**Kick-off memo: patrol robot**

Police districts and estate managers want a driverless wheeled patrol robot for promenades, parks and housing estates, so that one officer can watch several rounds. It finds its own way, sees all round by day and night, follows a person with a day and a thermal camera, flashes red and blue, shows messages, and lets the public call for help.

**Targets**
- 200 a year.
- At most 900 mm long, 600 wide and 1,350 high (gates, patrol van); 60 kg.
- 5 km/h for three hours a charge, from a 36 V battery. It charges itself at our existing dock, whose two sprung contacts sit 60 mm apart, 172 mm above the ground.
- Ramps of 12 degrees: up, down, and standing any way round. Kerb lips of 20 mm. Ground clearance 80 mm. Turns round on a 1.5 m path.
- The two aimed cameras sit at least 1.0 m up, turn endlessly at 45 degrees a second, and tilt from 20 degrees down to 75 up.
- IP54, -10 to 40 °C.
- It stops when it touches someone ahead or behind. Emergency stop at least 0.6 m up (IEC 60204-1). One officer can push a dead robot.
- People will twist the cameras and pull at panels with 100 N. Nothing may break or come off.
- One technician with hand tools changes the battery in ten minutes.

**Money**
Factory cost €12,000 with sensors; tooling at most €80,000 in total.

**Shop**
We are a mid-sized builder of service machines. We weld, assemble and wire in house. Our region has the usual suppliers: foundries, forges, machining, gear cutting, sheet metal, tube bending, extrusion, spinning, plastics forming, moulding and printing, composites, rubber, woodwork, coating and electronics.

The designer's answer:

**What the route asks of the wheels**

The parts add up to about 67 kg. I size for 650 N, about 1% under their weight, which turns no choice below. With the battery low and forward, the mass centre lies about 196 mm behind the front axle and 279 mm up. On a 490 mm wheelbase the front wheels then carry 390 N and the rear ones 260 N. For bumps I take three times the static load: 585 N on a front wheel, 390 N on a rear one.

**Turning on a narrow path**

The front wheels drive and steer by their speed difference. What follows behind is the real choice.

- Plain tyres must slide sideways: 260 N × 0.8 friction × 0.49 m = 102 N m. Two motors at 25 N m peak give 2 × 25/0.127 × 0.23 = 91 N m, so it would not turn on dry tarmac.
- Castors with 254 mm wheels and 40 mm trail each sweep a 334 mm circle. Two need 668 mm, over the 600 limit.
- Castors of 150 mm need 260 × tan 43° = 242 N to climb a 20 mm lip. At 0.5 friction the front tyres pull only 195 N.

Omni wheels of 254 mm need 166 N at the lip and roll sideways freely. The price is that they hold nothing sideways on a cross slope.

**Motors inside the front wheels**

A 12 degree ramp takes 135 N, plus about 13 N of rolling drag: 148 × 0.127/2 = 9.4 N m a wheel. Geared motors of that torque are about 150 mm long with their brakes. Two end to end need 300 mm, and the floor tray is 248 mm wide inside, where I want the battery.

So each wheel gets a direct-drive hub motor of 12 N m rated and 25 peak. At 125 rpm it makes 6.0 km/h. Climbing a lip takes 195 N × 0.068 m = 13 N m, within the peak. A 15 N m spring-applied brake inside each hub holds the ramp, which needs 8.6 N m.

The tyre's middle lies between a 6004 and a 6003 bearing. The fixed C45 axle is 20 mm with an 11 mm bore for the leads, and 17 mm across its clamped flats. There, 585 N × 114 mm gives about 105 MPa. Rims and covers are turned aluminium: at 400 a year they need no casting pattern.

**Keeping both drive tyres loaded**

Four wheels on a rigid frame lift one off uneven paving, and that could be a driven one. The omni wheels therefore sit on a rocker, a 40 × 40 × 3 steel tube on a 20 mm shoulder screw, free to swing 5 degrees each way. A 20 mm lip under one wheel needs 2.7. Bending at its bored middle is 390 N × 215 mm, or 21 MPa.

Each omni wheel carries twelve large and twelve small rollers in one ring. Its forks reach 4,800 a year, which pays for a wax tool, so they are investment cast in stainless steel. The rollers are moulded: TPU over glass-filled nylon.

**A tray as backbone**

A folded tray of 2 mm steel is floor, splash wall and main beam in one. Posts and rails of 20 mm square tube are welded in it. Its underside is 100 mm above the ground. The 36 V, 30 Ah pack lies over the front axle, and the electronics sit above it on one plate with four rubber mounts.

**Skins for a small tooling budget**

Eight large shells make 1,600 pieces a year. One steel injection mould for a panel over 600 mm long would take most of the €80,000, and hand-laid glass fibre costs hours on every piece. I choose vacuum-formed ABS, 3 mm thick, routed and painted. Forming asks for draft and generous radii, so the wheel wells widen outward.

The screen's glass is 372 mm long. Against ABS, over 40 K, each end moves 186 × 0.000075 × 40 = 0.56 mm, so it lies on 1.5 mm of acrylic foam tape.

**Seeing all round from a mast**

An 80 × 2.5 aluminium tube carries the head and hides the leads. A 100 N pull at the head puts 66 N m on its foot, under 6 MPa in the full tube. Four 120 degree cameras in a ring below the head cover the full circle with overlap, and infrared lamps sit between them. The lidar rises through the nose on four posts of its own.

**A head that gives way to a twisting hand**

Endless turning calls for a slip ring: 18 ways for power, CAN and two camera links. Belt drives would need brakes to hold their aim. A worm with a 4 degree lead angle holds by itself.

A NEMA 14 stepper gives at most 0.12 N m × 50 × 0.28 = 1.7 N m at each axis, against about 0.6 needed. A slip clutch set to 1.8 N m lets go before a hand can break teeth, and angle sensors behind it keep the aim. Two 6804 bearings 19 mm apart carry the head: 100 N at the tilt axis loads one with about 280 N. Backlash of 0.1 mm at 17.5 mm radius leaves 0.33 degrees of play.

**Stopping, and moving it when dead**

The stop button, 750 mm up on the mast, and the two bumper edges open a safety relay. Its contacts cut the drives and the brakes' current, whatever the controllers do. A key switch lifts the brakes from a standby pack: 0.7 Ah/1.3 A is half an hour of pushing.

The edges are 590 mm long. At 236 mm they would leave 153 mm open on each side, where a tyre meets the leg first. An aluminium tube of 350 mm behind each edge holds it 8 mm clear of the wheels. A push of 100 N at the edge's end puts 18 N m on that tube, or 28 MPa; the edge's own 8 mm rail carries the last 120 mm at 45 MPa. The dock contacts stand on a 24 mm block, 10 mm short of the rear edge, so a leg presses the edge before it meets them.

Motor leads leave through the axles, run rearward along the floor and rise to the electronics. Mast leads stay inside the tube.

**Building and opening it**

The order is: welded frame, rocker, floor equipment, tested electronics plate, body sides, drive wheels, battery, omni wheels, mast with lidar, chin, tail and nose, the mast's collar and fittings, camera ring and head, and last the hood.

Deck and flanks are bonded into that hood. It slides off rearward after six screws and the mast collar's set screw. The battery comes out forward after four screws in the chin panel and two in its front strap.

**Check against the brief**

None of the changes asked for below is in the model that follows; those for ramps, touch, tipping and IP54 hold up its release.

- Size: met. 814 × 590 mm, and about 1,200 mm high with the cameras tilted. The wheels further out asked for below make it up to 600 wide.
- Mass: missed, about 67 kg against 60. Brakes and ballast, below, add to it: what will the buyer accept?
- Speed: met, 6.0 km/h.
- Three hours: to be tested. 1,080 Wh allows 360 W on average. The 12 and 24 V rails take up to about 150 W (7.3 A and 2.7 A), the omni wheels' brakes will add 30 W (2 × 15 W), and driving comes on top.
- Dock: height and pitch met. The rear bumper stands 10 mm further out than the contacts, so docking is to be tested.
- Ramps: torque met. Driving up needs about 0.5 friction. Standing across, it holds an estimated 11 degrees at 0.5 friction, and half turned uphill about 9, so wet paving misses the target. The omni wheels need spring-applied brakes too, on the same key and with a larger standby pack to keep the half hour of pushing; their splash-proof housings have to be worked out, and then the angles again.
- Lips: torque met. The front tyres need 0.64 friction at the edge, so at 0.5 wet kerbs are missed from a standstill; it must take them at a run, the speed to be tested.
- Clearance: met, 100 mm under the body. Right beside the front tyres the hubs, 142 mm across, come down to 56 mm. They begin 164 mm off the middle, though, and ISO 612 measures only the middle 80% between the tyres, 152 mm to each side (0.8 × 380/2).
- Turning: met as drawn. The corners of the rear edge sweep a circle of 1.43 m (2 × √(0.652² + 0.295²)). That leaves about 35 mm on each side, so turning on the path is to be tested.
- Cameras: met. At least 1,089 mm up, when they look 30 degrees down; endless, 60 degrees a second, 30 down to 90 up.
- IP54: missed as drawn. Upper seams are lapped or sealed, but the body breathes through the floor and under the flanks. The gap there is 3.5 mm, IP5X admits no 1 mm wire, and the boards are bare: the whole electronics plate needs a closed housing, its cooling to be worked out.
- Temperature: charging in frost missed, the rest to be tested. Lithium cells must not be charged below 0 °C, so the pack needs a heater.
- Stop on touch: missed. The edges feel a leg across the wheels, but not at their own ends. With 20 mm dead at each end, 550 mm of each edge is live (590 − 2 × 20), against 542 mm over the wheels. A leg that meets only a dead end is pushed on unfelt. The edges must switch to their very ends, and still reach across the wheels when these move further out, as asked for below. After a touch at 5 km/h the brakes need about 0.27 m (67 kg × 1.39²/2 over 2 × 15/0.127 = 236 N), and the edge is only 27 mm deep. A safety scanner must slow the robot before contact; to what speed is to be worked out, and the run-on then tested.
- Emergency stop: height met, 750 mm; colour missed. IEC 60204-1 wants yellow behind the red button, so the white saddle must be painted yellow.
- Pushing: brakes release; effort to be tested.
- Twisting: the clutches answer it within the range. At the tilt's end stops a 4 mm pin takes the hand's pull instead: 100 N at the sun hood's corner puts 455 N on it (100 × 75/16.5), some 380 MPa in bending. That is near a stainless pin's yield, so a thicker one is to be worked out; to be tested.
- Panel pull: to be tested. A flank's wheel arch may give some 25 mm at 100 N.
- Battery change: six screws; to be timed.
- Cost: not costed, neither the €12,000 nor the €80,000 of tooling; both need adding up before release. Formed shells, laser-cut steel and injection moulds only for small repeated parts serve it.

One more weak spot, and a miss on ramps: about 115 N sideways at head height tips the robot (650 N × 0.2 m/1.12 m). About 80 N there already lifts one drive wheel (390 N × 0.23 m/1.12 m), until the rocker meets its stop. Across a 12 degree ramp about 80 N tips it (650 N × (0.2 − 0.06) m/1.12 m), and so does a push from behind when it faces down one (0.196 m in place of 0.2). Wheels further out, within the 600 mm, a lower mast and low ballast behind the mass centre must let it stand 100 N there from any side; sizes to be worked out.

design.py (build123d, millimetres) builds the pieces and their assembly, and ends with product, the parts list, where each made piece names the folder of its shop programs. Its other words: bodies: what moves as one, the first standing still; joins: how the copies of a body hold; joints: a tree, each at 0 in the pose drawn; stops: copies that meet at the end of a range; couples: gears, screws, belts and cables; rolls: how it runs on the floor; cables: drawn only; order: each copy with the way it comes from, and how far; show: about six seconds of the product at work; along: threaded on before the wire is fixed; yearly: how many are made in a year; spec: the ratings, loads, sizes and flows of such a product; drives: what moves each axis; tools: tool points with their payload. Part 1 of 6:

FILE: design.py
"""Police patrol robot: two hub-motor wheels in front, two omni wheels on a rocker behind, lidar, camera ring and a pan-tilt head on a mast.

x runs rearward from the front axle, z up from the floor; the robot's left side is -y.
"""
import functools
import math
from collections import defaultdict, namedtuple

from build123d import *


# A hole: its mouth, the way into the piece, its size and depth; kind is drill, ream, tap (all through), blind, blind ream or blind tap.
Bore = namedtuple("Bore", "at along d depth kind countersink", defaults=("drill", 0))
# A turned shape: its outside and its bore as (diameter, z) with z rising, and the chamfer on its square edges.
Round = namedtuple("Round", "outside inside chamfer", defaults=((), 0.5))
UP, DOWN, FORE, AFT, LEFT, RIGHT = (0, 0, 1), (0, 0, -1), (-1, 0, 0), (1, 0, 0), (0, -1, 0), (0, 1, 0)
SIDES = (-1, 1)
PITCH = {2: 0.4, 2.5: 0.45, 3: 0.5, 4: 0.7, 5: 0.8, 6: 1, 8: 1.25, 12: 1.75, 16: 2}  # ISO 261 coarse
CLEAR = {2: 2.4, 2.5: 2.9, 3: 3.4, 4: 4.5, 5: 5.5, 6: 6.6, 8: 9}  # ISO 273 medium
CLINCH = {3: (4.2, 6.3, 1.5), 4: (5.4, 7.9, 2), 5: (6.4, 8.7, 2)}  # self-clinching nuts: shank, body, height
BEARINGS = {685: (5, 11, 5), 688: (8, 16, 5), 6003: (17, 35, 10), 6004: (20, 42, 12), 6802: (15, 24, 5), 6804: (20, 32, 7), "30/6": (6, 17, 9)}  # ISO 15
TIGHT = 0.02  # N7 seats of the bearings' outer rings
SLIDING = 0.01  # seats on which a bearing's ring must slide
PIN_TIGHT = 0.03  # seats of pressed ISO 2338 pins
SUNK = 2.24  # ISO 10642 head, in thread diameters


def tan(angle):
    return math.tan(math.radians(angle))


def polar(r, angle):
    return r * math.cos(math.radians(angle)), r * math.sin(math.radians(angle))


def circle_of(d, count, start=0):
    return [polar(d / 2, start + k * 360 / count) for k in range(count)]


def grid(a, b, centre=(0, 0)):
    return [(centre[0] + i * a / 2, centre[1] + j * b / 2) for i in SIDES for j in SIDES]


def steps(z, *lengths):
    """From z on: (diameter, to z) for a straight length, (diameter, diameter, to z) for a cone."""
    points = []
    for *d, to in lengths:
        points += [p for p in ((d[0], z), (d[-1], to)) if p not in points]
        z = to
    return points


def holes_at(points, z, d, depth, kind="drill", sunk=0, along=DOWN):
    return [Bore((*p, z), along, d, depth, kind, sunk) for p in points]


# ---- Main sizes
WHEEL_R = 127
WHEELBASE = 490
FRONT_TRACK, REAR_TRACK = 460, 430
DECK_Z = 520
MAST_X = 140
LIDAR_X = -5
TILT_Z = 1122

# ---- Shells
WALL = 3
SEAM = 0.5
BODY_Y, WELL_Y = 208, 135  # half widths over the skirts and in the wheel wells
BODY_X = (-70, 562)  # seams to chin and tail
SKIRT_Z, BODY_TOP = 113, 440
WAIST_Z, WELL_TOP = 306, 276  # the wells' ceiling at their mouth and floor
FRONT_WELL = (164, 126, 105, 70)  # x at mouth and floor, arch radius at mouth and floor
REAR_WELL = (340, 374, 112, 80)
BULGE_Y = 156
FRONT_BULGE = [(-52, 60), (-46, 240), (74, 240), (92, 60)]
REAR_BULGE = [(408, 60), (422, 238), (538, 238), (544, 60)]
SKIRT_DENT = (251, 158, 154, 40, 5)  # x, z, length, height, depth
AXLE_NOTCH, ROCKER_NOTCH = (26, 141), (36, 162)  # width, top
SHELL_SCREWS = {"nose": [(56, 412), (56, 352)], "side": [(94, 412), (545, 412)], "tail": [(571, 412)]}  # x, z; under the flanks
WELL_SCREWS, TAIL_SCREWS = [(108, 220), (394, 126)], [(571, 240)]  # in the wheel wells
STRAP_X = [(44, 106), (527, 579)]  # the frame's two shell straps
SHELL_DRAFT = 1.5
NOSE_END, NOSE_TOP, NOSE_TAPER, NOSE_R = 76, 516, 1.5, 12
NOSE_KNEE, NOSE_BROW = (-119, 372), -69
CHIN_X, CHIN_Z, CHIN_DRAFT, CHIN_DATUM = -104, 131, 1.5, -87
CHIN_SCREWS = [(-80, 240), (-80, 260)]  # a straight driver reaches them over the tyres
CHIN_PANEL = (-120, 108, 252)  # face, half width, top
TAIL_X, TAIL_Z = 614, (141, 449)
TAIL_LIP, STERN_Z, STERN_Y = (390, 30, 6), 457, 150  # the stern of the deck laps this lip and is screwed to it
HOOD_SEAM, SEAM_SLOPE = (68, 498), 5  # front end of the seam between deck and flank, and its fall
FLANK_Y, FLANK_LEAN, FLANK_DRAFT = 220, 2.5, 4
DECK_EDGE = [(68, 206), (588, 164)]  # x and half width of the flat deck
DECK_FACET, DECK_CREASE_Z, DECK_R = 41, 468, 9
FLANK_OUTLINE = [(77, 530, 0), (1, 337, 38), (331, 223, 14), (377, 324, 85), (526, 324, 10), (614, 414, 8), (614, 530, 0)]  # x, z, corner radius
PEDESTAL_D, PEDESTAL_Z, PEDESTAL_BLEND = 148, (557, 596), 8
PEDESTAL_TIER = {550: [(-72, 20, 14), (-26, 54, 42), (24, 54, 42), (71, 26, 18)],  # at each height: x, half width and radius of the corners
                 PEDESTAL_Z[1]: [(-48, 19, 14), (-20, 46, 38), (20, 46, 38), (66, 24, 16)]}
LIDAR_D, LIDAR_Z, LIDAR_TOP = 80, 545, 660
LIDAR_CAP = (106, 647, 657, 679)  # diameter, sleeve's rim, brim, crown
LIDAR_CAP_VENT = ((33, 43.5), (-1, 1), (655, 661.5))  # x, y and z of a groove that lets the dome's air out behind the O-ring, which only grips the sealed lidar
FLANK_RIM = BODY_Y + 3.5  # clears the shell screws, and lets the cooling air out
LAP_STRIP, LAP_X = (480, 48, 17), 103  # an angle in the deck's crease: length, leg down the flank, leg up the facet; its front end
# Two brackets on each body side reach under the flank's lower rim, and a screw goes up through each into a block bonded inside
FLANK_FIXINGS, FLANK_BRACKET, FLANK_STUDS = (196, 296), (34, 22, 17, 1.5), [(-9, 12), (9, 12)]  # x; width, leg, foot, thickness
FLANK_BLOCK, FLANK_SCREW_OUT, FLANK_PLAY = (34, 12, 8), 10.3, 0.15
DECK_RESTS = {300: 40, 464: 30}  # x and post height of the rubber buffers under the deck and its strobe pads
# The seal stands on a ledge bonded to the nose's inside, which the tool fixes, so it is squeezed 35% however thin the wall is drawn
HOOD_SEAL, SEAL_LEDGE, NOSE_SILL = (10, 390, 6), (34, 390), (16, 380)
O_RING, O_GROOVE, O_RING_Z = (80, 3), (84.8, 4), {"collar": 538, "pedestal": 591.5, "cap": 657.5}  # squeezed 20%
MAST_HOLE = 84  # under the collar
DECK_SLOT, FILLER_X = (112, 3), 70  # width and corner radius of the slot that lets the hood off the mast; the front edge of its filler
LEDGE, LEDGE_GASKET, LEDGE_MID, LEDGE_POST, LEDGE_GAP = (116, 128, 4), (118, 128, 1.5), 5, 45, 1  # round the mast, under deck and filler
LEDGE_Z = DECK_Z - WALL - LEDGE_GAP - LEDGE[2]
DECK_HOOK, HOOK_W, HOOK_Y = [(2, 0), (27, 0), (27, -11), (-10, -11), (-10, -7), (-5, -5.2), (2, -5.2, 1)], 10, 25  # from the ledge's rear rim and the deck's underside
LIDAR_HOLE, COAMING = (88, 112, 22), (4, 8)  # in the nose; width and height of the rim that keeps rain out of it
PEDESTAL_SCREWS = [polar(66.5, a) for a in (0, 100, 260)]

# ---- Fittings on the shells
SONAR_PITCH, SONAR_D, SONAR_BEZEL, SONAR_DEEP = 21, 16, (20, 42, 3), 20
SONAR_SIDE, SONAR_FRONT, SONAR_TAIL, SONAR_REAR = (-77, 341), (174, 338), (589, 344), (88, 250)  # (x or y, z)
SOS_AT, MIC_AT, BUTTON_D = (-26, -138), (-10, 138), 16
MIC_GRILLE = (26, 22, 3)  # six slots in a hexagon: distance from its middle, length, width
SCREEN_UP = 71  # the screen's middle, up the slope from the knee
SCREEN_GLASS, SCREEN_WINDOW = (372, 126, 10), (218, 104, 4)
SCREEN_REBATE = (3.5, 1, 30)  # the glass lies flush in it: depth, gap round the glass, lean of the wall
GLASS_TAPE = 1.5  # acrylic foam tape; it seals, and takes up 0.6 of thermal movement at each end in shear
SCREEN, SCREEN_BED = (232, 116, 8), 1  # with its rubber bed
SCREEN_FRAME, SCREEN_SCREWS = (262, 126), grid(248, 76)
SLOT_Z, SLOT = 338, (286, 26)
LAMP_CARRIER, LAMP_PLATE, LAMP_PITCH = (302, 36, 19), (286, 27, 2), 196
HEADLAMP, STEREO, LAMP_SCREWS = (64, 18, 16), (90, 20, 17), 40
SLOT_PANES, PANE_LEDGE = {"Slot pane": (68, 21), "Camera pane": (92, 21)}, (2.5, 1.5)  # one before each headlamp, one before the camera; width and thickness of their seats
SLOT_UNITS = [(-LAMP_PITCH / 2, "Headlamp", HEADLAMP, "Slot pane"), (0, "Stereo camera", STEREO, "Camera pane"), (LAMP_PITCH / 2, "Headlamp", HEADLAMP, "Slot pane")]
LAMP_BOLTS, LAMP_PLATE_SCREWS = [(x + s * LAMP_SCREWS / 2, 0) for x, *_ in SLOT_UNITS for s in SIDES], [(s * x, 0) for x in (56, 137) for s in SIDES]
STROBE_X, STROBE_Y = 437, 80
STROBE_GASKET, STROBE_BASE, STROBE_LENS = (88, 152, 3), (80, 144, 14), (68, 132, 9)
STROBE_ROOM, STROBE_SCREWS, STROBE_LEAD = (40, 96, 6), grid(54, 118), 30  # the room and the lead's place
STROBE_PAD = (70, 134, 10)
CONTROLS_Z, CONTROLS = 210, {"Key switch": 0, "Push button": -44, "Charge socket": 44}  # brake release, power and charge on the tail
CONTACT_Z, CONTACT_BLOCK, CONTACT, CONTACT_PITCH, CONTACT_SCREWS = 172, (120, 34, 24), (44, 22, 3), 60, 24
# A stud in each contact clamps a brass post and the lead's ring terminal against it, metal on metal; the fixing screws carry no current
CONTACT_POST, POST_HOLE, LUG, LUG_BARREL, LUG_SPRING = (4.2, 8, 30), 9, (4.3, 8.5, 0.8), (4, 7, 4.8), (4.3, 9, 0.5)  # barrel: diameter, from, length
SQUEEZED = 0.85  # of a gasket's thickness
STROBE_Z = DECK_Z + SQUEEZED * STROBE_GASKET[2]
TAIL_GASKET, GLUE_LINE = 1, 0.1
ANTENNA, ANTENNA_AT = (90, 24, 5), (310, 110)

# ---- Frame
TRAY_X, TRAY_Y, TRAY_Z, TRAY_H, TRAY_LIP, SHEET = (-95, 585), 126, 100, 130, 45, 2
FLOOR = TRAY_Z + SHEET
TRAY_BREAK = 0.3  # on its cut edges, which the hands meet when it is lifted by the bumper tubes
TRAY_EAR = (30, 10)  # for the screws of chin and tail: width, and height over the upper screw
BOSS_L = WELL_Y - WALL - TRAY_Y
BOSS = Round(steps(0, (14, BOSS_L)), steps(0, (6, BOSS_L)), 0)  # bonded spacers between shells and tray
INNER = 2 * (TRAY_Y - SHEET)
TUBE, TUBE_WALL, TUBE_R, RAIL_BUSH = 20, 1.5, 2, 15
RAIL_Y, RAIL_X, RAIL_TOP, MID_RAIL_TOP = TRAY_Y - SHEET - TUBE / 2, (30, 590), 451, 290
POST_X = [(a + b) / 2 for a, b in STRAP_X]
POST_Z = (FLOOR + 3, RAIL_TOP - TUBE - SHEET)
MID_RAIL = POST_X[1] - POST_X[0] - TUBE
STRAP_Y, STRAP_DROP = BODY_Y - WALL - 0.05, (92, 34)
CROSS_BAR, CROSS_BAR_HOLES = (20, INNER, 6), [(0, -70), (0, 70)]
SHELF_X, STOP_BAR_Z, BUFFER = (150, 480), 174, (20, 20)
AXLE_PLATE = (80, 232, 6)
CLAMP, CLAMP_Y, CLAMP_SCREWS, AXLE_FLATS = (46, 46, 18), 93, grid(32, 26), 17
BULKHEAD, BULKHEAD_GAP = (INNER, STOP_BAR_Z - FLOOR, 5), 50
TUNNEL_ROOF = (56, INNER, 6)  # keeps the rear wheels' spray out, and carries the rocker's buffers
BELLY_IN, BELLY_WELL, BELLY_BULGE = TRAY_Y + 0.4, WELL_Y - WALL, BULGE_Y - WALL
BELLIES = {  # close each body side against the tray from below, before and behind the rocker
    "Belly plate": [(BODY_X[0], BELLY_IN), (BODY_X[0], BELLY_WELL), (-53.5, BELLY_WELL), (-47.5, BELLY_BULGE, 5), (84, BELLY_BULGE, 5), (90, BELLY_WELL), (128, BELLY_WELL),
                    (166, BODY_Y - WALL, 5), (338, BODY_Y - WALL, 5), (372, BELLY_WELL), (409, BELLY_WELL), (415, BELLY_BULGE, 5),
                    (WHEELBASE - BULKHEAD_GAP / 2, BELLY_BULGE), (WHEELBASE - BULKHEAD_GAP / 2, BELLY_IN)],
    "Rear belly plate": [(WHEELBASE + BULKHEAD_GAP / 2, BELLY_IN), (WHEELBASE + BULKHEAD_GAP / 2, BELLY_BULGE), (539.5, BELLY_BULGE, 5), (545.5, BELLY_WELL), (BODY_X[1], BELLY_WELL), (BODY_X[1], BELLY_IN)]}
ROCKER_GAP = (25, 63)  # the floor stays within this half width, clear of the beam; the opening's height in the walls, whose edge backs up the buffers
BUMPER_TUBE, BUMPER_Z, BUMPER_STUDS = 230, (118, 128), 80
BUMPER, BUMPER_SLEEVE, TUBE_PLUG = (27, 590, 25), 47, (3, 11)
BUMPER_BEAM, BUMPER_STUD = 350, 50  # lengths; the beam lies between tube and edge, and holds the edge clear of the wheels
BATTERY, BATTERY_X, BATTERY_Z = (300, 150, 125), 80, 156  # it loads the drive wheels, and slides out over their clamps once the chin is off
BATTERY_HANDLE, BATTERY_PLUG = (28, 116, 16, 40), (16, 30, 30, -48, 75)  # reach, width, height, then y and z on its front face
BATTERY_BAR, BATTERY_PLATE, PAD, PAD_GAP = (24, INNER, 6), (300, 200, 2), (28, 140, 6), 5.5  # the foam, over its glide strip, is squeezed 2
BATTERY_GUIDE, BATTERY_PLAY = (-42, 100, 16, 1, 1.5), 3  # the plate's folded edges: from x, to x, height, least gap, flare; the gap to the straps on each side
GLIDE_T, GLIDE_LIP = 1.5, (4, 11, 25)  # its lip leads the pack in: distance from the foam, length, slope
BATTERY_STRAP, BATTERY_SCREW_Y = (30, 24, 40), 91  # width, distance from the pack's end, tongue's width
SPEAKER_AT, SPEAKER, SPEAKER_PITCH = (405, -58), (66, 33), 54
FAN_AT, FAN, FAN_PITCH = (405, 58), (60, 28), 50
BRIDGE_T, BRIDGE_X, BRIDGE_BOLTS = 6, (-38, 72, 208), grid(72, 2 * RAIL_Y, (MAST_X + 18, 0))
BRIDGE_TOP, BRIDGE_HOLE = RAIL_TOP + BRIDGE_T, 42
LIDAR_PLATE, LIDAR_POSTS, LIDAR_SCREWS = (76, 106, 3), grid(40, 90), circle_of(60, 3)
SHELF, SHELF_MID = (414, 370, 3), 319
SHELF_Z = MID_RAIL_TOP + CROSS_BAR[2] + BUFFER[1]
UNITS = {  # x, y, length, width, height, cooling fins
    "Servo drive": (215, -130, 150, 96, 34, 0), "Safety relay": (490, -135, 44, 70, 60, 0),
    "Converter 24 V": (215, -38, 74, 74, 32, 5), "Converter 12 V": (320, -38, 74, 74, 32, 5),
    "Computer": (260, 118, 160, 120, 55, 9), "Ethernet switch": (410, 150, 90, 54, 26, 0), "Router": (410, 88, 90, 54, 26, 0),
    "Sonar controller": (139, 0, 70, 40, 22, 0), "Amplifier": (497, 132, 70, 40, 22, 0),
    "Contactor-1": (330, 28, 50, 40, 45, 0), "Contactor-2": (256, 28, 50, 40, 45, 0), "Precharge resistor": (192, 28, 30, 28, 16, 0),
    "Fuse block": (497, 10, 30, 90, 30, 0), "Standby pack": (139, 130, 30, 96, 50, 0)}
IMU, UNIT_EAR, UNITS_ACROSS = (44, 44, 22), 11, ("Sonar controller", "Amplifier")
UNIT_PLACES = {name: Pos(x, y, SHELF_Z + SHELF[2]) * Rot(0, 0, 90 * (name in UNITS_ACROSS)) for name, (x, y, *_) in UNITS.items()}
BOARD_T, BOARD_LIFT = 1.6, 8
BOARDS = {"Power board": (130, 90), "Chassis board": (96, 108), "Head board": (64, 64)}
BOARD_AT = {"Power board": (383, -132), "Chassis board": (420, -18)}
PLUGS = {  # where each lead meets its board; plugs are alike only where a swap does no harm
    "Power board": {"battery": (52, 0), "drive": (-52, 0), "24 V": (-32, 36), "12 V": (-8, 36), "dock": (16, 37), "socket": (40, 37), "sense": (-48, 38), "inhibit": (59, 22)},
    "Chassis board": {"supply": (-32, -47), "CAN": (-20, -47), "pack": (-8, -47), "SOS": (4, -47), "power": (15, -47), "stop": (28, -47), "sense": (43, -4),
                      "relay": (-40, -12), "release": (-41, 3), "left brake": (-28, 20), "right brake": (-14, 20), "red": (2, 20), "blue": (14, 20), "fan": (26, 20),
                      **{name: (12 * k - 30, 47) for k, name in enumerate(("left lamp", "right lamp", "ring lamp 1", "ring lamp 2", "ring lamp 3", "ring lamp 4"))}},
    "Head board": {"ring": (0, -26), "pan": (-12, 26), "tilt": (12, 26), "pan angle": (-16, -26), "tilt angle": (16, -26), "left": (-27, 8), "right": (27, 8), "wiper": (27, -6)}}
BOARD_HOLES = {name: grid(a - 8, b - 8) for name, (a, b) in BOARDS.items()}

# ---- Drive wheel: z runs outward from the tyre's middle
TYRE_W, BEAD_D, BEAD_W, TREAD_DEEP, TREAD_BLOCKS = 80, 138, 58, 3.5, 30
BEAD_SQUEEZE, TYRE_RIB = 2, 0.9  # between the rim's flange and the outer cover; radius of the two ribs round each sidewall
SHOULDER_LUGS = [(119, 29.5, 38, 10), (109.5, 37.5, 58, 7)]  # radius, distance from the middle, lean, height
COVER_FACE, INNER_FACE, INNER_BEARING, OUTER_BEARING = 34, -61, -57, 16
STATOR, STATOR_Z, STATOR_HUB = (109, 22), (-48, 8), -28
MAGNETS, MAGNET_Z = (122, 110), (-43, 3)
KEY, KEY_Z = (6, 25), -11  # DIN 6885 A
STATOR_CLIP = (21, STATOR_Z[1], STATOR_Z[1] + 1.3)  # DIN 471 groove: diameter, from, to
# The 6004 alone locates the wheel, between shoulders and circlips. The 6003's inner ring slides on a g6 journal, before a wave spring that takes up the stack's scatter.
BEARING_STOP = INNER_BEARING + BEARINGS[6004][2]
AXLE_CLIP, COVER_CLIP = (19, INNER_BEARING - 1.3, INNER_BEARING), (44.5, BEARING_STOP, BEARING_STOP + 1.85)  # DIN 471 and DIN 472 grooves
WAVE_SPRING = (17.3, 22, 2, 0.3)  # bore, outside, fitted height, strip
LEAD_SLOT, LEAD_Z = (12, 15), -36.5
BRAKE, BRAKE_DISC, BRAKE_FLATS, BRAKE_SCREWS = (96, 56, 18), (72, 19, 22), 42, circle_of(85, 3)
READER_X, READER_SCREWS, ENCODER_Z = (32.5, 45), [(39, -7), (39, 7)], -58
AXLE_SHOULDER = CLAMP_Y + CLAMP[1] / 2 - FRONT_TRACK / 2
DRIVE_AXLE = Round(steps(AXLE_SHOULDER - 50, (20, BEARING_STOP), (27, STATOR_HUB), (STATOR[1], OUTER_BEARING - WAVE_SPRING[2]), (17 - SLIDING, 27)))
AXLE_BORE = Bore((0, 0, AXLE_SHOULDER - 50), UP, 11, 128)
RIM = Round(steps(INNER_FACE, (140, -COVER_FACE), (146, -BEAD_W / 2), (BEAD_D, BEAD_W / 2)), steps(INNER_FACE, (MAGNETS[0], MAGNET_Z[1]), (116, 14), (MAGNETS[1], BEAD_W / 2)))
OUTER_COVER = Round(steps(OUTER_BEARING, (46, 27), (MAGNETS[1] - 0.1, BEAD_W / 2), (144, COVER_FACE)), steps(OUTER_BEARING, (35 - TIGHT, 26), (29, 29)))
INNER_COVER = Round(steps(INNER_FACE - 5, (142, INNER_FACE), (MAGNETS[0] - 0.1, ENCODER_Z), (50, BEARING_STOP + 5)), steps(INNER_FACE - 5, (35, INNER_BEARING), (42 - TIGHT, BEARING_STOP + 5)))
OUTER_SCREWS, INNER_SCREWS = circle_of(118, 6, 30), circle_of(131, 6)
CAP_D, CAP_FACE, CAP_RELIEF, CAP_WALL, CAP_SCREWS = 128, 6, 1, 2.6, circle_of(84, 3)
CAP_ARM = (56, 12.5, 21)  # reach, half width at the tip, the crotch's distance from the middle
CAP_TURN = (38, 55)

# ---- Rocker and omni wheel: z runs outward from the rollers' middle
BEAM, BEAM_WALL, BEAM_R, BEAM_L, ROCKER_SWING = 40, 3, 4, 280, 5
BEAM_BORE = 32.2
PIVOT_L, BUSH = 46, (20, 23, 16.5, 30, 1.5)  # bush: bore, outside, length, flange, its thickness
PIVOT_TUBE = Round(steps(-PIVOT_L / 2, (32, PIVOT_L / 2)), steps(-PIVOT_L / 2, (BUSH[1], PIVOT_L / 2)))
STUB_ROOT = (BEAM_L - REAR_TRACK) / 2
STUB_AXLE = Round(steps(STUB_ROOT - 15, (33.7, STUB_ROOT), (39, STUB_ROOT + 4), (22.5, -22), (17, 9.5), (12, 27)))
STUB_RELIEF = (9.6, 9.5, 12.5)  # behind the thread: diameter, from, to
FORK_W, FORK_SEAT, FORK_FOOT, FORK_SCREW_R, OMNI_FACE = 14, 52, 64, 58, 29
OMNI_HUB = Round(steps(-22, (48, -12), (128, -FORK_W / 2), (2 * FORK_SEAT - 0.4, -3), (48, 10)), steps(-22, (35 - TIGHT, -12), (30, 0), (35 - TIGHT, 10)))
OMNI_PLATE = Round(steps(FORK_W / 2, (128, 14), (128, 140, 22), (140, OMNI_FACE)), steps(FORK_W / 2, (104, 24), (32, OMNI_FACE)))
HUB_SPACER = Round(steps(-12, (22, 0)), steps(-12, (17.1, 0)), 0)
ROLLER_PAIRS, ROLLER_PIN, ROLLER_PLAY = 12, 6, 0.2
PIN_SEAT = ROLLER_PIN - PIN_TIGHT
ROLLERS = {"Large": (97, 14.5, 54.4, 5.5), "Small": (108, 14, 30, 13.5)}  # axis from the wheel's middle, half width, core diameter, hub's half length
GROOVES, GROOVE = {"Large": (-5, 5), "Small": (-7.5, 0, 7.5)}, (1.6, 1.4)
CORE_RIM, CORE_WEB, CORE_HUB, CORE_BORE = 3.5, 3.2, {"Large": 23, "Small": 14}, {"Large": 15, "Small": 7}
# A large roller is moulded round a sealed double-row bearing, which takes its tilting moment; a small one runs in two bushes.
ROLLER_BEARING, ROLLER_BUSH = BEARINGS["30/6"], (ROLLER_PIN, 8, 8, 12, 1)
FORK_BOSS, FORK_CLEAR = 9, 0.8
FORK_YOKE = 82  # the middle of the bar between its arms, from the wheel's middle
PIN_LENGTH = {"Large": 20, "Small": 40}

# ---- Mast and camera ring: on the mast's axis, z from the floor
MAST_D, MAST_WALL, MAST_Z, BAND_Z, RING_Z, NECK_Z = 80, 2.5, (BRIDGE_TOP + 3, 983), 981, 998, (1056, 1073)
MAST_FOOT = Round(steps(BRIDGE_TOP, (112, BRIDGE_TOP + 10)), steps(BRIDGE_TOP, (72, MAST_Z[0]), (MAST_D + 0.8, BRIDGE_TOP + 10)))
FOOT_SCREWS, DECK_POSTS = circle_of(95, 6), grid(84, 50)
# The top is welded to the tube's end face, in the groove round its neck, so the bead stays under the tube's outside; the band centres on that neck.
MAST_NECK = 72
MAST_TOP = Round(steps(MAST_Z[1] - 4, (MAST_D - 2 * MAST_WALL - 1, MAST_Z[1]), (MAST_D - 3, MAST_Z[1] + 1.2), (MAST_NECK, 991)), steps(MAST_Z[1] - 4, (40, 991)), 0.3)
BAND_SCREWS, BAND_FLOOR = circle_of(62, 4, 22.5), 996
COLLAR_GASKET = (111, 120, 1.5)
COLLAR_D, COLLAR_Z = 120, DECK_Z + 1.2
COLLAR = Round(steps(COLLAR_Z, (COLLAR_D, 530), (COLLAR_D, 86, 545)), steps(COLLAR_Z, (112, 527), (MAST_D + 1.2, 545)), 0.5)
COLLAR_SCREW_Z = 532
COLLAR_SPOT_D, COLLAR_SPOT_Y = 6, 54  # spot face in the cone, square to the set screw
RING_D, RING_BORE, RING_ROOF, NECK_D = 101, 88, 1050, 90
BAND = Round(steps(BAND_Z, (102, RING_Z), (RING_BORE - 0.1, 1008)), steps(BAND_Z, (MAST_D + 1.5, 988), (MAST_NECK + 0.3, 991), (40, BAND_FLOOR), (78, 1008)))
# A lip on the neck runs in a groove of the head's base and turns driven rain away. What passes it falls into a gutter, which drains at its floor;
# the spindle stands above that on an O-ring, squeezed 25%
NECK_BORE, NECK_LIP, LIP_PLAY, GUTTER, NECK_DRAIN, SPINDLE_RING, SPINDLE_GLAND = 70, (74, 4), 1, (52, 2), (8, 5), (44, 2), 1.5
RING_TOP, GUTTER_Z = NECK_Z[1] + NECK_LIP[1], NECK_Z[0] - GUTTER[1]
RING = Round(steps(RING_Z, (RING_D, NECK_Z[0] - 2), (RING_D, NECK_D, NECK_Z[0] + 1), (NECK_D, NECK_Z[1]), (NECK_LIP[0], RING_TOP)),
             steps(RING_Z, (RING_BORE, RING_ROOF), (20, NECK_Z[0]), (NECK_BORE, RING_TOP)))
LIP_GROOVE, DRAIN_Z = (NECK_BORE - 2 * LIP_PLAY, NECK_LIP[0] + 2 * LIP_PLAY, NECK_Z[1], RING_TOP + LIP_PLAY), GUTTER_Z - 0.5 + NECK_DRAIN[1] / 2
RING_SCREWS, RING_DOWEL = circle_of(94, 4, 22.5), [polar(47, 67.5)]  # up through the band
WINDOWS, WINDOW_Z, WINDOW, WINDOW_SEAT, PANE_T = 8, 1033, (22, 32), 47.2, 2
CARRIER_FLATS, RING_MODULE, MODULE_SCREWS = 46, (17, 28, 4), 22
CARRIER_FLANGE, CARRIER_SCREWS, BAND_HEAD_ROOM = (77, 3), circle_of(62, 2, 67.5), 10  # the flange clears the heads of the band's screws, which clamp metal only
SADDLE_Z, SADDLE = 916, (48, 28, 43.5)  # width, height, face from the mast's axis
SADDLE_HOLE = SONAR_D + 0.6  # takes up the print's scatter; the sonar's bonded bezel covers and seals it
STOP_Z, STOP_SADDLE, STOP_PANEL, STOP_DEEP, STOP_SCREWS = 750, (42, 72, 52), 4, 30, (-26, 26)

# ---- Head: on the mast's axis, z from the floor
HEAD, HEAD_Z, HEAD_WALL, HEAD_R = (116, 90), (1081, 1167), 4, 3
HEAD_BASE_T, LID_T, HEAD_SCREWS, HEAD_CHEEK = 6, 4, grid(108, 78), (17, 34)
PAN_BOSS, PAN_BEARINGS, PAN_SEAL_Z = 37, (1066, 1085), 1061.5
PAN_SEAL, PAN_SEAT, PAN_SHOULDER, PAN_BEARING_W = (25, 32, 4), BEARINGS[6804][1] - TIGHT, 29, BEARINGS[6804][2]
TILT_SEAL, TILT_SEAT, TILT_SHOULDER, TILT_BEARING_Y = (18, 24, 4), BEARINGS[6802][1] - TIGHT, 21.5, 35.5
PAN_TOP = PAN_BEARINGS[1] + PAN_BEARING_W
MODULE, WHEEL_TEETH, WHEEL_W, WORM_D, BACKLASH = 0.7, 50, 6, 10, 0.1
WORM_CENTRES, WORM_LEAD = (MODULE * WHEEL_TEETH + WORM_D) / 2, math.pi * MODULE
LEAD_ANGLE = math.degrees(math.atan(MODULE / WORM_D))
# Worm block: x runs along the worm from the mesh to the motor, y away from the wheel. Its two bearings take the tooth forces; the motor only turns the worm.
BLOCK_X, BLOCK_W, BLOCK_Z, MOTOR_X = (-23, 19), 20, (-12, 18), 22  # the lower face lies on the cheek for tilt, the upper on the base for pan
BLOCK_SCREWS, BLOCK_DOWELS, WHEEL_ROOM = [(-11, 6.5), (4, 6.5)], [(-4, 6.5), (11, 6.5)], PAN_BOSS + 0.8
DOWEL_FIT, DOWEL_SLOT, DOWEL_DEEP = 3.02, 4, (6, 11)  # the first dowel enters a slot that points at the second one's round hole
STEPPER, STEPPER_SCREWS, STEPPER_PILOT, STEPPER_SHAFT = (35, 28), grid(26, 26), 22, 10  # NEMA 14
WORM_BEARINGS, THRUST_RING = {685: -15.5, 688: 14}, (12, 15.8, 1)
# Both outer rings slide in H6 seats. With the motor screwed tight, the adjuster is run in until the worm has no end play, and is locked with threadlocker.
BLOCK_BORES = [(STEPPER_PILOT + 0.05, MOTOR_X - 2), (BEARINGS[688][1] + SLIDING, WORM_BEARINGS[688] - 0.5), (12, WORM_BEARINGS[685] + 5),
               (BEARINGS[685][1] + SLIDING, BLOCK_X[0])]  # from the motor's face: diameter, to x
ADJUSTER_D, ADJUSTER_TAP, ADJUSTER_SLOT = 12, 6, (2, 1.5)  # M12 x 1; depth of the block's thread; width and depth of the slot
ADJUSTER = Round(steps(BLOCK_X[0], (ADJUSTER_D, BLOCK_X[0] + ADJUSTER_TAP - 1), (10.6, WORM_BEARINGS[685])), steps(BLOCK_X[0], (8, WORM_BEARINGS[685])), 0.2)
WORM_THREAD, WORM_SOCKET, WORM_PILOT = 6, (5.1, 2.05, 7.5), (4, 10)  # the socket slides on the motor's D shaft: diameter, flat from the axis, depth
WORM_RELIEF = (WORM_D - 2.5 * MODULE, WORM_THREAD, WORM_THREAD + 3.5)
WORM = Round(steps(WORM_BEARINGS[685], (5, WORM_BEARINGS[685] + 5), (6.5, -WORM_THREAD), (WORM_D + 2 * MODULE, WORM_THREAD), (WORM_D, WORM_BEARINGS[688]), (8, BLOCK_X[1])), (), 0.2)
PAN_WHEEL_Z, TILT_WHEEL_Y = HEAD_Z[0] + BLOCK_Z[1] - WHEEL_W / 2, HEAD_CHEEK[1] + BLOCK_Z[0] - WHEEL_W / 2
# Slip clutch, z from the wheel's seat: a nut draws a disc spring and a keyed plate onto the worm wheel with about 700 N.
# It is set to slip at 1.8 N m, before a hand that twists the head can break a tooth, and locked with threadlocker.
CLUTCH_D, CLUTCH_FLATS, CLUTCH_SEAT, CLUTCH_SCREW_Z = 18, 16.6, 24, -7.5  # M18 x 1
PLATE, PLATE_Z, NUT, NUT_Z = (36, 1.5), 7, (24, 4), 10
FLATS_Z, SPRING_Z, DISC_SPRING = PLATE_Z - 0.5, PLATE_Z + PLATE[1], (35.5, 18.3, 0.9)  # DIN 2093 C 35.5, 2.05 high when free
WORM_WHEEL = Round(steps(0, (MODULE * (WHEEL_TEETH + 2), WHEEL_W), (26, PLATE_Z)), steps(0, (CLUTCH_D + 0.05, PLATE_Z)), 0.2)
SPINDLE = Round(steps(1053, (19.95, NECK_Z[0]), (SPINDLE_RING[0], NECK_Z[0] + SPINDLE_GLAND), (49, 1060), (PAN_SEAL[0], PAN_BEARINGS[0] - 0.8), (23, PAN_BEARINGS[0]),
                      (20, PAN_WHEEL_Z - 0.5), (CLUTCH_D, PAN_WHEEL_Z + 14.5)),
                steps(1053, (12.5, PAN_WHEEL_Z + 14.5)), 0.3)
SPINDLE_SCREWS = circle_of(38, 4, 45)
# The lead guide turns with the head: it drives the slip ring's rotor, and carries its leads up the spindle and out over the clutch nut.
SLIP_RING_L, GUIDE_TUBE, GUIDE_ARM, GUIDE_T, GUIDE_LIP = 26, (5.3, 8.8, 11.2), ((-17, 8), (-WORM_CENTRES - BLOCK_W / 2, 6.5)), 1.5, 2  # tube: socket, bore, outside; arm: x and y
GUIDE_Z, GUIDE_SCREWS = HEAD_Z[0] + BLOCK_Z[1] - BLOCK_Z[0], [(x, -WORM_CENTRES - y) for x, y in BLOCK_SCREWS]
ROTOR_TOP = SPINDLE.inside[0][1] + SLIP_RING_L + 5
PAN_SPACER = Round(steps(PAN_BEARINGS[0] + PAN_BEARING_W, (23.5, PAN_BEARINGS[1])), steps(PAN_BEARINGS[0] + PAN_BEARING_W, (20.1, PAN_BEARINGS[1])), 0)
CLUTCH_COLLAR = Round(steps(PAN_TOP - PAN_WHEEL_Z, (23, CLUTCH_SEAT, -3.5), (CLUTCH_SEAT, 0)), steps(PAN_TOP - PAN_WHEEL_Z, (19.96, 0)), 0)
TILT_D, HUB_END = 15, TILT_BEARING_Y - TILT_WHEEL_Y - 0.1
CLUTCH_HUB = Round(steps(-12, (21, -3.5), (CLUTCH_SEAT, 0), (CLUTCH_D, HUB_END)), steps(-12, (TILT_D + 0.02, HUB_END)), 0.3)
TILT_SHAFT = Round(steps(-58, (TILT_D, 58)), steps(-58, (10, 58)))
SHAFT_FLAT, TILT_SLOT = 7, (-16, 22, 8)  # flat from the axis; the cable slot's middle, length and width
BOARD_STAND, STAND_SCREWS = (-52, 64, 76, 22), [(-37, -20), (-37, 20)]  # back, width, height, foot
# Each axis reads its absolute angle behind the clutch, so a slip does not lose the aim.
ANGLE_MAGNET, ANGLE_MAGNET_Z = (CLUTCH_SEAT + 0.05, 30, 3), -3.3
ANGLE_SENSOR, SENSOR_X, SENSOR_SCREWS, SENSOR_POST = (8, 14, 16), -23, [(0, -4), (0, 4)], 10
POD, POD_Y, POD_WALL, POD_R = (72, 80, 71), 82, 3, 3  # a pod's own frame: z forward, y up
POD_CAP, POD_CAP_FACE, POD_GASKET, POD_SCREWS = 12, 4, 1, grid(62, 72)
POD_WINDOW, POD_WINDOW_Y, POD_CAP_ROOM = 42, -10, (64, 64, 6)
POD_LAMP, POD_LAMP_AT, WIPER_AT = (30, 9), (4, 26), (-24, 21)
WIPER_SWEEP, WIPER_HUB, WIPER_LEAF = 70, (8, 9, 1.5, 5.5), (6, 0.5, 4.4)  # hub: width, reach, from z, to z; leaf spring: width, thickness, z
BLADE_R, BLADE_PRESS = (16, 55), 0.5  # the leaf spring, 2 N a mm, presses the blade on the glass with 1 N
POD_HUB = Round(steps(40.6, (TILT_SEAL[0], 49), (40, 58)), steps(40.6, (TILT_D + 0.02, 58)), 0.3)
TILT_RANGE, TILT_PIN, TILT_PIN_R, TILT_GROOVE = (-30, 90), (4, 16), 16.5, (5, 3)  # a pin in each pod hub runs in an arc groove of the housing
POD_HUB_SCREWS, POD_SET_SCREW = circle_of(31, 3), 53.5
POD_CAMERA, CAMERA_SCREWS = (40, 51, 58), (-14, 14)
HOOD, HOOD_TOP, HOOD_SKIRT, HOOD_T, HOOD_R, HOOD_GAP = (116, 75), 48, 27, 1.5, 7, 3
HOOD_SCREWS, HOOD_SCREW_Y, HOOD_SCREW_X = (-24, 24), 30, -22
HOOD_LIFT = HOOD_TOP - HOOD_T - POD[1] / 2

# ---- Holes
CROSS_BAR_TAPS = holes_at(CROSS_BAR_HOLES, CROSS_BAR[2], 6, CROSS_BAR[2], "tap")
CLAMP_BOLTS = [(x, y + s * CLAMP_Y) for s in SIDES for x, y in CLAMP_SCREWS]
IMU_SCREWS = [(s * (IMU[0] + UNIT_EAR) / 2, 0) for s in SIDES]
AXLE_PLATE_TAPS = holes_at(CLAMP_BOLTS, AXLE_PLATE[2], 6, AXLE_PLATE[2], "tap") + holes_at(IMU_SCREWS, AXLE_PLATE[2], 4, AXLE_PLATE[2], "tap")
RAIL_HOLES = holes_at([(x - RAIL_X[0], 0) for x, y in BRIDGE_BOLTS if y > 0], TUBE / 2, RAIL_BUSH + 0.2, TUBE)
RAIL_BUSH_TAP = holes_at([(0, 0)], TUBE, 8, TUBE, "tap")
BUMPER_HOLES, BUMPER_BEAM_HOLES = (holes_at([(length / 2 + k * BUMPER_STUDS / 2, 0) for k in (-1, 0, 1)], TUBE / 2, CLEAR[5], TUBE) for length in (BUMPER_TUBE, BUMPER_BEAM))
PIVOT_HOLE = holes_at([(0, WHEEL_R - FLOOR)], BULKHEAD[2], 20.25, BULKHEAD[2], "ream")  # with play for what the welds pull
BRIDGE_TAPS = holes_at([(x + LIDAR_X, y) for x, y in LIDAR_POSTS], BRIDGE_T, 5, BRIDGE_T, "tap")
UNIT_SCREWS = [(x - SHELF_MID + u, y + v) for name, (x, y, length, *_) in UNITS.items() for u, v in circle_of(length + UNIT_EAR, 2, 90 * (name in UNITS_ACROSS))]
BATTERY_BAR_TAPS = holes_at([(0, s * BATTERY_SCREW_Y) for s in SIDES], BATTERY_BAR[2], 5, BATTERY_BAR[2], "tap")
RIM_TAPS = holes_at(OUTER_SCREWS, BEAD_W / 2, 4, 9, "blind tap") + holes_at(INNER_SCREWS, INNER_FACE, 4, 9, "blind tap", along=UP)
OUTER_COVER_HOLES = holes_at(OUTER_SCREWS, COVER_FACE, CLEAR[4], 5, sunk=4 * SUNK) + holes_at(CAP_SCREWS, COVER_FACE, 3, 7, "tap")
INNER_COVER_HOLES = holes_at(INNER_SCREWS, INNER_FACE - 5, CLEAR[4], 5, sunk=4 * SUNK, along=UP)
FORK_SCREWS = circle_of(2 * FORK_SCREW_R, ROLLER_PAIRS, 180 / ROLLER_PAIRS)
BUSH_SEAT = holes_at([(0, 0)], ROLLERS["Small"][3], ROLLER_BUSH[1], 2 * ROLLERS["Small"][3], "ream")
OMNI_HUB_HOLES = holes_at(FORK_SCREWS, -12, CLEAR[5], 5, along=UP)
OMNI_PLATE_TAPS = holes_at(FORK_SCREWS, FORK_W / 2, 5, 13, "blind tap", along=UP) + holes_at(circle_of(84, 3, CAP_TURN[1]), OMNI_FACE, 3, 5, "tap")
MAST_FOOT_TAPS = holes_at(FOOT_SCREWS, BRIDGE_TOP + 10, 6, 10, "tap") + holes_at(DECK_POSTS, BRIDGE_TOP + 10, 5, 10, "tap")
MAST_TOP_TAPS = holes_at(BAND_SCREWS, 991, 5, 12, "tap")
MAST_HOLES = ([Bore((-MAST_D / 2, s * SONAR_PITCH / 2, SADDLE_Z), AFT, SONAR_D + 1, 10) for s in SIDES]
              + [Bore((0, MAST_D / 2, STOP_Z), LEFT, 24, 6)] + [Bore((0, MAST_D / 2, STOP_Z + z), LEFT, 2.8, 3) for z in STOP_SCREWS])
LEDGE_HOLES = holes_at(DECK_POSTS[2:], LEDGE[2], CLEAR[5], LEDGE[2], sunk=5 * SUNK)
TAIL_LIP_HOLES = holes_at([(s * STERN_Y, STERN_Z - TAIL_Z[1]) for s in SIDES], TAIL_LIP[2], 5, TAIL_LIP[2])
FLANK_BLOCK_HOLE = holes_at([(0, 0)], FLANK_BLOCK[2], 5, FLANK_BLOCK[2])
COLLAR_SPOT = Bore((0, COLLAR_D / 2, COLLAR_SCREW_Z), LEFT, COLLAR_SPOT_D, COLLAR_D / 2 - COLLAR_SPOT_Y)
COLLAR_TAPS = [Bore((0, COLLAR_SPOT_Y, COLLAR_SCREW_Z), LEFT, 4, COLLAR_SPOT_Y - MAST_D / 2, "tap")]
BAND_HOLES = (holes_at(BAND_SCREWS, BAND_FLOOR, CLEAR[5], 5) + holes_at(RING_DOWEL, RING_Z, 3 - PIN_TIGHT, RING_Z - BAND_Z, "ream")
              + holes_at(RING_SCREWS, BAND_Z, CLEAR[3], RING_Z - BAND_Z, sunk=3 * SUNK, along=UP) + holes_at(CARRIER_SCREWS, BAND_FLOOR, 3, 5, "tap"))
RING_HOLES = (holes_at(SPINDLE_SCREWS, RING_ROOF, CLEAR[4], 6, sunk=4 * SUNK, along=UP) + holes_at(RING_SCREWS, RING_Z, 3, 9, "blind tap", along=UP)
              + holes_at(RING_DOWEL, RING_Z, 3.1, 6, "blind", along=UP))
SPINDLE_TAPS = holes_at(SPINDLE_SCREWS, NECK_Z[0], 4, 4, "tap", along=UP)
CLUTCH_TAP = [Bore((10.5, 0, CLUTCH_SCREW_Z), FORE, 4, 4, "tap")]
BLOCK_HOLES = [hole for z, into, tap, deep in zip(BLOCK_Z, (UP, DOWN), (6.5, 7.5), DOWEL_DEEP)
               for hole in holes_at(BLOCK_SCREWS, z, 3, tap, "blind tap", along=into) + holes_at(BLOCK_DOWELS[1:], z, DOWEL_FIT, deep, "blind ream", along=into)]
MOTOR_HOLES = [Bore((MOTOR_X, y, z), FORE, CLEAR[3], MOTOR_X - BLOCK_X[1]) for y, z in STEPPER_SCREWS]
BASE_Z = HEAD_Z[0] - HEAD_BASE_T
HEAD_BASE_HOLES = holes_at(HEAD_SCREWS + [(x, -WORM_CENTRES - y) for x, y in BLOCK_SCREWS] + [(SENSOR_X, y) for _, y in SENSOR_SCREWS] + STAND_SCREWS,
                           BASE_Z, CLEAR[3], HEAD_BASE_T, sunk=3 * SUNK, along=UP)
HEAD_BASE_DOWELS = holes_at([(x, -WORM_CENTRES - y) for x, y in BLOCK_DOWELS], HEAD_Z[0], 3 - PIN_TIGHT, HEAD_BASE_T, "ream")
CHEEK_T = HEAD[1] / 2 - HEAD_CHEEK[1]

CHEEK_HOLES = [Bore((x, HEAD[1] / 2, TILT_Z + z), LEFT, CLEAR[3], CHEEK_T, countersink=3 * SUNK)
               for x, z in [(x, WORM_CENTRES + y) for x, y in BLOCK_SCREWS] + [(SENSOR_X, y) for _, y in SENSOR_SCREWS]]
CHEEK_DOWELS = [Bore((x, HEAD[1] / 2, TILT_Z + WORM_CENTRES + y), LEFT, 3 - PIN_TIGHT, CHEEK_T, "ream") for x, y in BLOCK_DOWELS]
LID_HOLES = holes_at(HEAD_SCREWS, LID_T, CLEAR[3], LID_T, sunk=3 * SUNK)
HEAD_TAPS = holes_at(HEAD_SCREWS, HEAD_Z[1], 3, 8, "blind tap") + holes_at(HEAD_SCREWS, HEAD_Z[0], 3, 8, "blind tap", along=UP)
TILT_PIN_AT = polar(TILT_PIN_R, 90 - sum(TILT_RANGE) / 2)  # behind and below the tilt axis; each hub has a seat for either side
POD_HUB_HOLES = (holes_at(POD_HUB_SCREWS, 58, 3, 9, "tap") + [Bore((-20, 0, POD_SET_SCREW), AFT, 4, 13.5, "tap")]
                 + holes_at([(TILT_PIN_AT[0], s * TILT_PIN_AT[1]) for s in SIDES], 58, TILT_PIN[0] - PIN_TIGHT, 9, "ream"))
CONTACT_HOLES = holes_at([(s * CONTACT_SCREWS / 2, 0) for s in SIDES], CONTACT[2], CLEAR[4], CONTACT[2], sunk=4 * SUNK) + holes_at([(0, 0)], CONTACT[2], 4, CONTACT[2])
STROBE_PILOTS = holes_at(STROBE_SCREWS, STROBE_PAD[2], 2.3, STROBE_PAD[2])
SCREEN_FRAME_HOLES = holes_at(SCREEN_SCREWS, SCREEN[2], 2.8, SCREEN[2])
POD_CAP_HOLES = holes_at(POD_SCREWS, POD_CAP, CLEAR[3], POD_CAP, sunk=3 * SUNK)
WIPER_TAP = holes_at([WIPER_AT], POD_CAP, 6, POD_CAP_FACE, "tap")
WIPER_SET_TAP = Bore((WIPER_HUB[0] / 2, 0, 3.5), FORE, 2, 3, "tap")
WIPER_STOPS = holes_at([tuple(Vector(WIPER_AT) + Vector(s * (WIPER_HUB[0] / 2 + 1), -7).rotate(Axis.Z, a))[:2] for s, a in zip(SIDES, (0, WIPER_SWEEP))],
                       POD_CAP, 2 - TIGHT, POD_CAP_FACE, "ream")


def pod_holes(side):
    """side: -1 for the left pod, whose outer wall lies at +x of its own frame."""
    width, height, length = POD
    return (holes_at(POD_SCREWS, length / 2, 3, 9, "blind tap") + holes_at(POD_SCREWS, -length / 2, 3, 9, "blind tap", along=UP)
            + [Bore((side * width / 2, v, -u), (-side, 0, 0), CLEAR[3], POD_WALL, countersink=3 * SUNK) for u, v in POD_HUB_SCREWS]
            + [Bore((side * width / 2, 0, 0), (-side, 0, 0), TILT_SEAL[0] + 0.1, POD_WALL, "ream")]
            + [Bore((side * width / 2, -TILT_PIN_AT[1], -TILT_PIN_AT[0]), (-side, 0, 0), TILT_PIN[0] + 0.1, POD_WALL)]
            + [Bore((-side * HOOD_SCREW_X, height / 2, z), LEFT, 3, POD_WALL, "tap") for z in HOOD_SCREWS]
            + [Bore((-side * width / 2, HOOD_SCREW_Y, z), (side, 0, 0), 3, POD_WALL, "tap") for z in HOOD_SCREWS]
            + [Bore((0, -height / 2, z), RIGHT, CLEAR[3], POD_WALL, countersink=3 * SUNK) for z in CAMERA_SCREWS])


# ---- Features that many pieces share
def spot(at, way, x=None):
    """A place whose z points along way."""
    return Plane(origin=at, z_dir=way, x_dir=x).location


def side_plane(y):
    """Sketch in x and z, at that y; its normal points to -y."""
    return Plane.XZ.offset(-y)


def outline(corners, plane=Plane.XY, inset=0):
    """A polygon of (u, v) or (u, v, corner radius); inset, one size or one a side, moves the sides inward."""
    points, count = [Vector(*c[:2]) for c in corners], len(corners)
    hand = math.copysign(1, sum(points[k - 1].cross(points[k]).Z for k in range(count)))
    insets = inset if isinstance(inset, list) else [inset] * count
    moved = []
    for k, corner in enumerate(corners):
        a, b = (points[k] - points[k - 1]).normalized(), (points[(k + 1) % count] - points[k]).normalized()
        turn = hand * a.cross(b).Z
        radius = corner[2] - math.copysign(min(insets[k - 1], insets[k], key=abs), 1) * math.copysign(1, turn * (insets[k] or 1)) if corner[2:] and corner[2] else 0
        moved.append((points[k] + (b * insets[k - 1] - a * insets[k]) / turn if any(insets) else points[k], radius))
    with BuildSketch(plane) as sketch:
        Polygon(*[p for p, r in moved][::int(hand)], align=None)
        for point, radius in moved:
            if radius > 0:
                fillet(sketch.vertices().sort_by_distance(point)[0], radius)
    return sketch.sketch


def oblong(length, width, radius=0, centre=(0, 0), plane=Plane.XY):
    with BuildSketch(plane) as sketch:
        with Locations(centre):
            if length == width <= 2 * radius:
                Circle(length / 2)
            elif 2 * radius >= min(length, width):
                SlotOverall(max(length, width), min(length, width), rotation=90 * (width > length))
            elif radius:
                RectangleRounded(length, width, radius)
            else:
                Rectangle(length, width)
    return sketch.sketch


def block(xs, ys, zs, mode=Mode.ADD):
    with Locations((min(xs), min(ys), min(zs))):
        Box(abs(xs[1] - xs[0]), abs(ys[1] - ys[0]), abs(zs[1] - zs[0]), align=Align.MIN, mode=mode)


def peg(d, length, at=(0, 0, 0), way=UP, mode=Mode.ADD):
    with Locations(spot(at, way)):
        Cylinder(d / 2, length, align=(Align.CENTER, Align.CENTER, Align.MIN), mode=mode)


def turned(profile, mode=Mode.ADD):
    """Revolves (diameter, z) corners about z."""
    revolve(outline([(c[0] / 2, *c[1:]) for c in profile], Plane.XZ), Axis.Z, mode=mode)


def drilled(holes):
    """Cuts holes; a blind thread is drilled three pitches deeper and ends in the drill's point."""
    cutters = []
    for hole in holes:
        r, lead = hole.d / 2, hole.d / 4
        mouth = [(hole.countersink / 2, -lead), (hole.countersink / 2, 0), (r, hole.countersink / 2 - r)] if hole.countersink else [(r, -lead)]
        floor = [(0, hole.depth)]
        if hole.kind == "blind tap":
            core, deep = r - PITCH[hole.d] / 2, hole.depth + 3 * PITCH[hole.d]
            floor = [(core, hole.depth), (core, deep), (0, deep + core * tan(31))]
        elif "blind" in hole.kind:
            core, deep = r - 0.1 * ("ream" in hole.kind), hole.depth + 0.8
            floor = [(core, hole.depth)] * (core < r) + [(core, deep), (0, deep + core * tan(31))]
        section = Face(Wire.make_polygon([(u, 0, v) for u, v in [(0, -lead), *mouth, (r, hole.depth), *floor]]))
        cutters.append(spot(hole.at, hole.along) * Solid.revolve(section, 360, Axis.Z))
    add(cutters, mode=Mode.SUBTRACT)


def edges_at(part, axis, value):
    """The edges that lie wholly in the plane axis = value."""
    k = "xyz".index(axis)
    return [e for e in part.edges() if all(abs(tuple(e @ u)[k] - value) < 1e-3 for u in (0, 0.3, 0.5, 1))]


def contour_of(shape):
    """A turned shape's outside and bore with their square edges chamfered."""
    def broken(points, out, ends):
        result, c = [], shape.chamfer
        for k, (d, z) in enumerate(points):
            before = points[k - 1] if k else (d - out * 9 * ends[0], z)
            after = points[k + 1] if k + 1 < len(points) else (d - out * 9 * ends[1], z)
            if before[1] == z and after[0] == d and out * (d - before[0]) > 2 * c:
                result += [(d - out * 2 * c, z), (d, z + c)]
            elif after[1] == z and before[0] == d and out * (d - after[0]) > 2 * c:
                result += [(d, z - c), (d - out * 2 * c, z)]
            else:
                result.append((d, z))
        return result if c else points

    opens = [shape.inside[k][1] == shape.outside[k][1] for k in (0, -1)] if shape.inside else ()
    return broken(shape.outside, 1, (True, True)), broken(shape.inside, -1, opens)


def lathe(shape):
    for points, mode in zip(contour_of(shape), (Mode.ADD, Mode.SUBTRACT)):
        if points:
            turned([(0, points[0][1]), *points, (0, points[-1][1])], mode)


def sleeve(bore, outside, z0, z1, mode=Mode.ADD):
    turned([(bore, z0), (outside, z0), (outside, z1), (bore, z1)], mode)


def slab(length, width, height, radius=0, centre=(0, 0), z=0, mode=Mode.ADD):
    extrude(oblong(length, width, radius, centre, Plane.XY.offset(z)), height, mode=mode)


def folded(points, thickness, radius, plane):
    """The section of a bent strip, from the corners of its middle line."""
    with BuildSketch(plane) as sketch:
        with BuildLine():
            FilletPolyline(points, radius=radius + thickness / 2)
        trace(line_width=thickness)
    return sketch.sketch


def make_round(shape, holes=()):
    with BuildPart() as piece:
        lathe(shape)
        if holes:
            drilled(holes)
    return piece.part


def make_plate(size, radius=0, holes=(), centre=(0, 0)):
    with BuildPart() as piece:
        slab(*size, radius, centre)
        if holes:
            drilled(holes)
    return piece.part


def make_sleeve(bore, outside, length):
    with BuildPart() as piece:
        sleeve(bore, outside, 0, length)
    return piece.part


def mirrored(left):
    with BuildPart() as piece:
        add(left)
        mirror(about=Plane.XZ, mode=Mode.REPLACE)
    return piece.part


def holes_on(plane, points, d, depth=WALL + 1):
    return [Bore(tuple(plane.from_local_coords(p)), tuple(-plane.z_dir), d, depth) for p in points]


# ---- Skin: each body is the outside of a shell; inset by the wall it is the room within, and the forming tool
SEAM_PLANE = Plane(origin=(HOOD_SEAM[0], 0, HOOD_SEAM[1])).rotated((0, SEAM_SLOPE, 0))
FLANK_PLANE = Plane(origin=(0, -FLANK_Y, HOOD_SEAM[1]), x_dir=AFT, z_dir=(0, -1, tan(FLANK_LEAN)))
FACET_PLANE = Plane(origin=(DECK_EDGE[0][0], -DECK_EDGE[0][1], DECK_Z),
                    z_dir=Vector(0, -1, -tan(DECK_FACET)).cross(Vector(DECK_EDGE[1][0] - DECK_EDGE[0][0], DECK_EDGE[0][1] - DECK_EDGE[1][1], 0)))


@functools.cache
def deck_body(inset=0):
    x1 = DECK_EDGE[1][0]
    stern = Plane(origin=(x1, 0, DECK_Z), z_dir=(DECK_Z - DECK_CREASE_Z, 0, TAIL_X - x1))
    with BuildPart() as body:
        block((HOOD_SEAM[0] - 15, TAIL_X - DECK_R), (-250, 250), (TAIL_Z[1] - 25, DECK_Z - DECK_R))
        for plane in (FLANK_PLANE, FACET_PLANE):
            for s in SIDES:
                (x, y, z), (i, j, k) = plane.origin, plane.z_dir
                split(bisect_by=Plane(origin=(x, s * y, z), z_dir=(i, s * j, k)).offset(-DECK_R), keep=Keep.BOTTOM)
        split(bisect_by=stern.offset(-DECK_R), keep=Keep.BOTTOM)
        offset(amount=DECK_R - inset, kind=Kind.ARC)
    return body.part


@functools.cache
def flank_body(inset=0):
    with BuildPart() as body:
        loft([outline(FLANK_OUTLINE, side_plane(-y), inset + (y - FLANK_Y) * tan(FLANK_DRAFT)) for y in (BODY_Y - 10, FLANK_Y + 20)], ruled=True)
        split(bisect_by=FLANK_PLANE.offset(-inset), keep=Keep.BOTTOM)
        fillet([e for e in body.faces().sort_by(Axis.Y)[0].edges() if e.center().Z < DECK_Z], 5 - inset)
    return body.part


def nose_top(x):
    return NOSE_TOP + (x - NOSE_END) * tan(SHELL_DRAFT)


def nose_half(x):
    return BODY_Y + (x - STRAP_X[0][0]) * tan(NOSE_TAPER)


@functools.cache
def nose_body(inset=0):
    x, z = NOSE_KNEE
    end, low = NOSE_END + 15, WAIST_Z - 15
    with BuildPart() as body:
        extrude(outline([(x, low), (x, z), (NOSE_BROW, nose_top(NOSE_BROW)), (end, nose_top(end)), (end, low)], Plane.XZ, [inset] * 3 + [0, 0]), BODY_Y + 10, both=True)
        plan = [(u, s * nose_half(u)) for u, s in ((end, -1), (x - 1, -1), (x - 1, 1), (end, 1))]
        extrude(outline(plan, Plane.XY, [inset, 0, inset, 0]), DECK_Z, mode=Mode.INTERSECT)
        rim = edges_at(body, "x", end) + edges_at(body, "z", low)
        fillet([e for e in body.edges() if e not in rim], NOSE_R - inset)
        (length, height, radius), (depth, gap, lean) = SCREEN_GLASS, SCREEN_REBATE
        grown = {z: gap + inset / polar(1, lean)[0] + z * tan(lean) for z in (-inset, depth + 1)}
        loft([oblong(length + 2 * g, height + 2 * g, radius + g, plane=SCREEN_PLANE.offset(z)) for z, g in grown.items()], ruled=True, mode=Mode.SUBTRACT)
        floor, brow = body.faces().filter_by(SCREEN_PLANE).sort_by(Axis(SCREEN_PLANE.origin, SCREEN_PLANE.z_dir))
        mouth = brow.inner_wires()[0].edges()
        fillet(floor.edges(), 1 + inset)
        fillet(mouth, WALL + 1 - inset)
    return body.part


def waist_section(x, inset, low, top):
    """The body's cross-section through the wheel wells."""
    half = [(WELL_Y, low), (WELL_Y, WELL_TOP, 10), (BODY_Y, WAIST_Z, 14), (BODY_Y, top)]
    return outline(half + [(-c[0], *c[1:]) for c in half[::-1]], Plane.YZ.offset(x), [inset] * 3 + [0] + [inset] * 3 + [0])
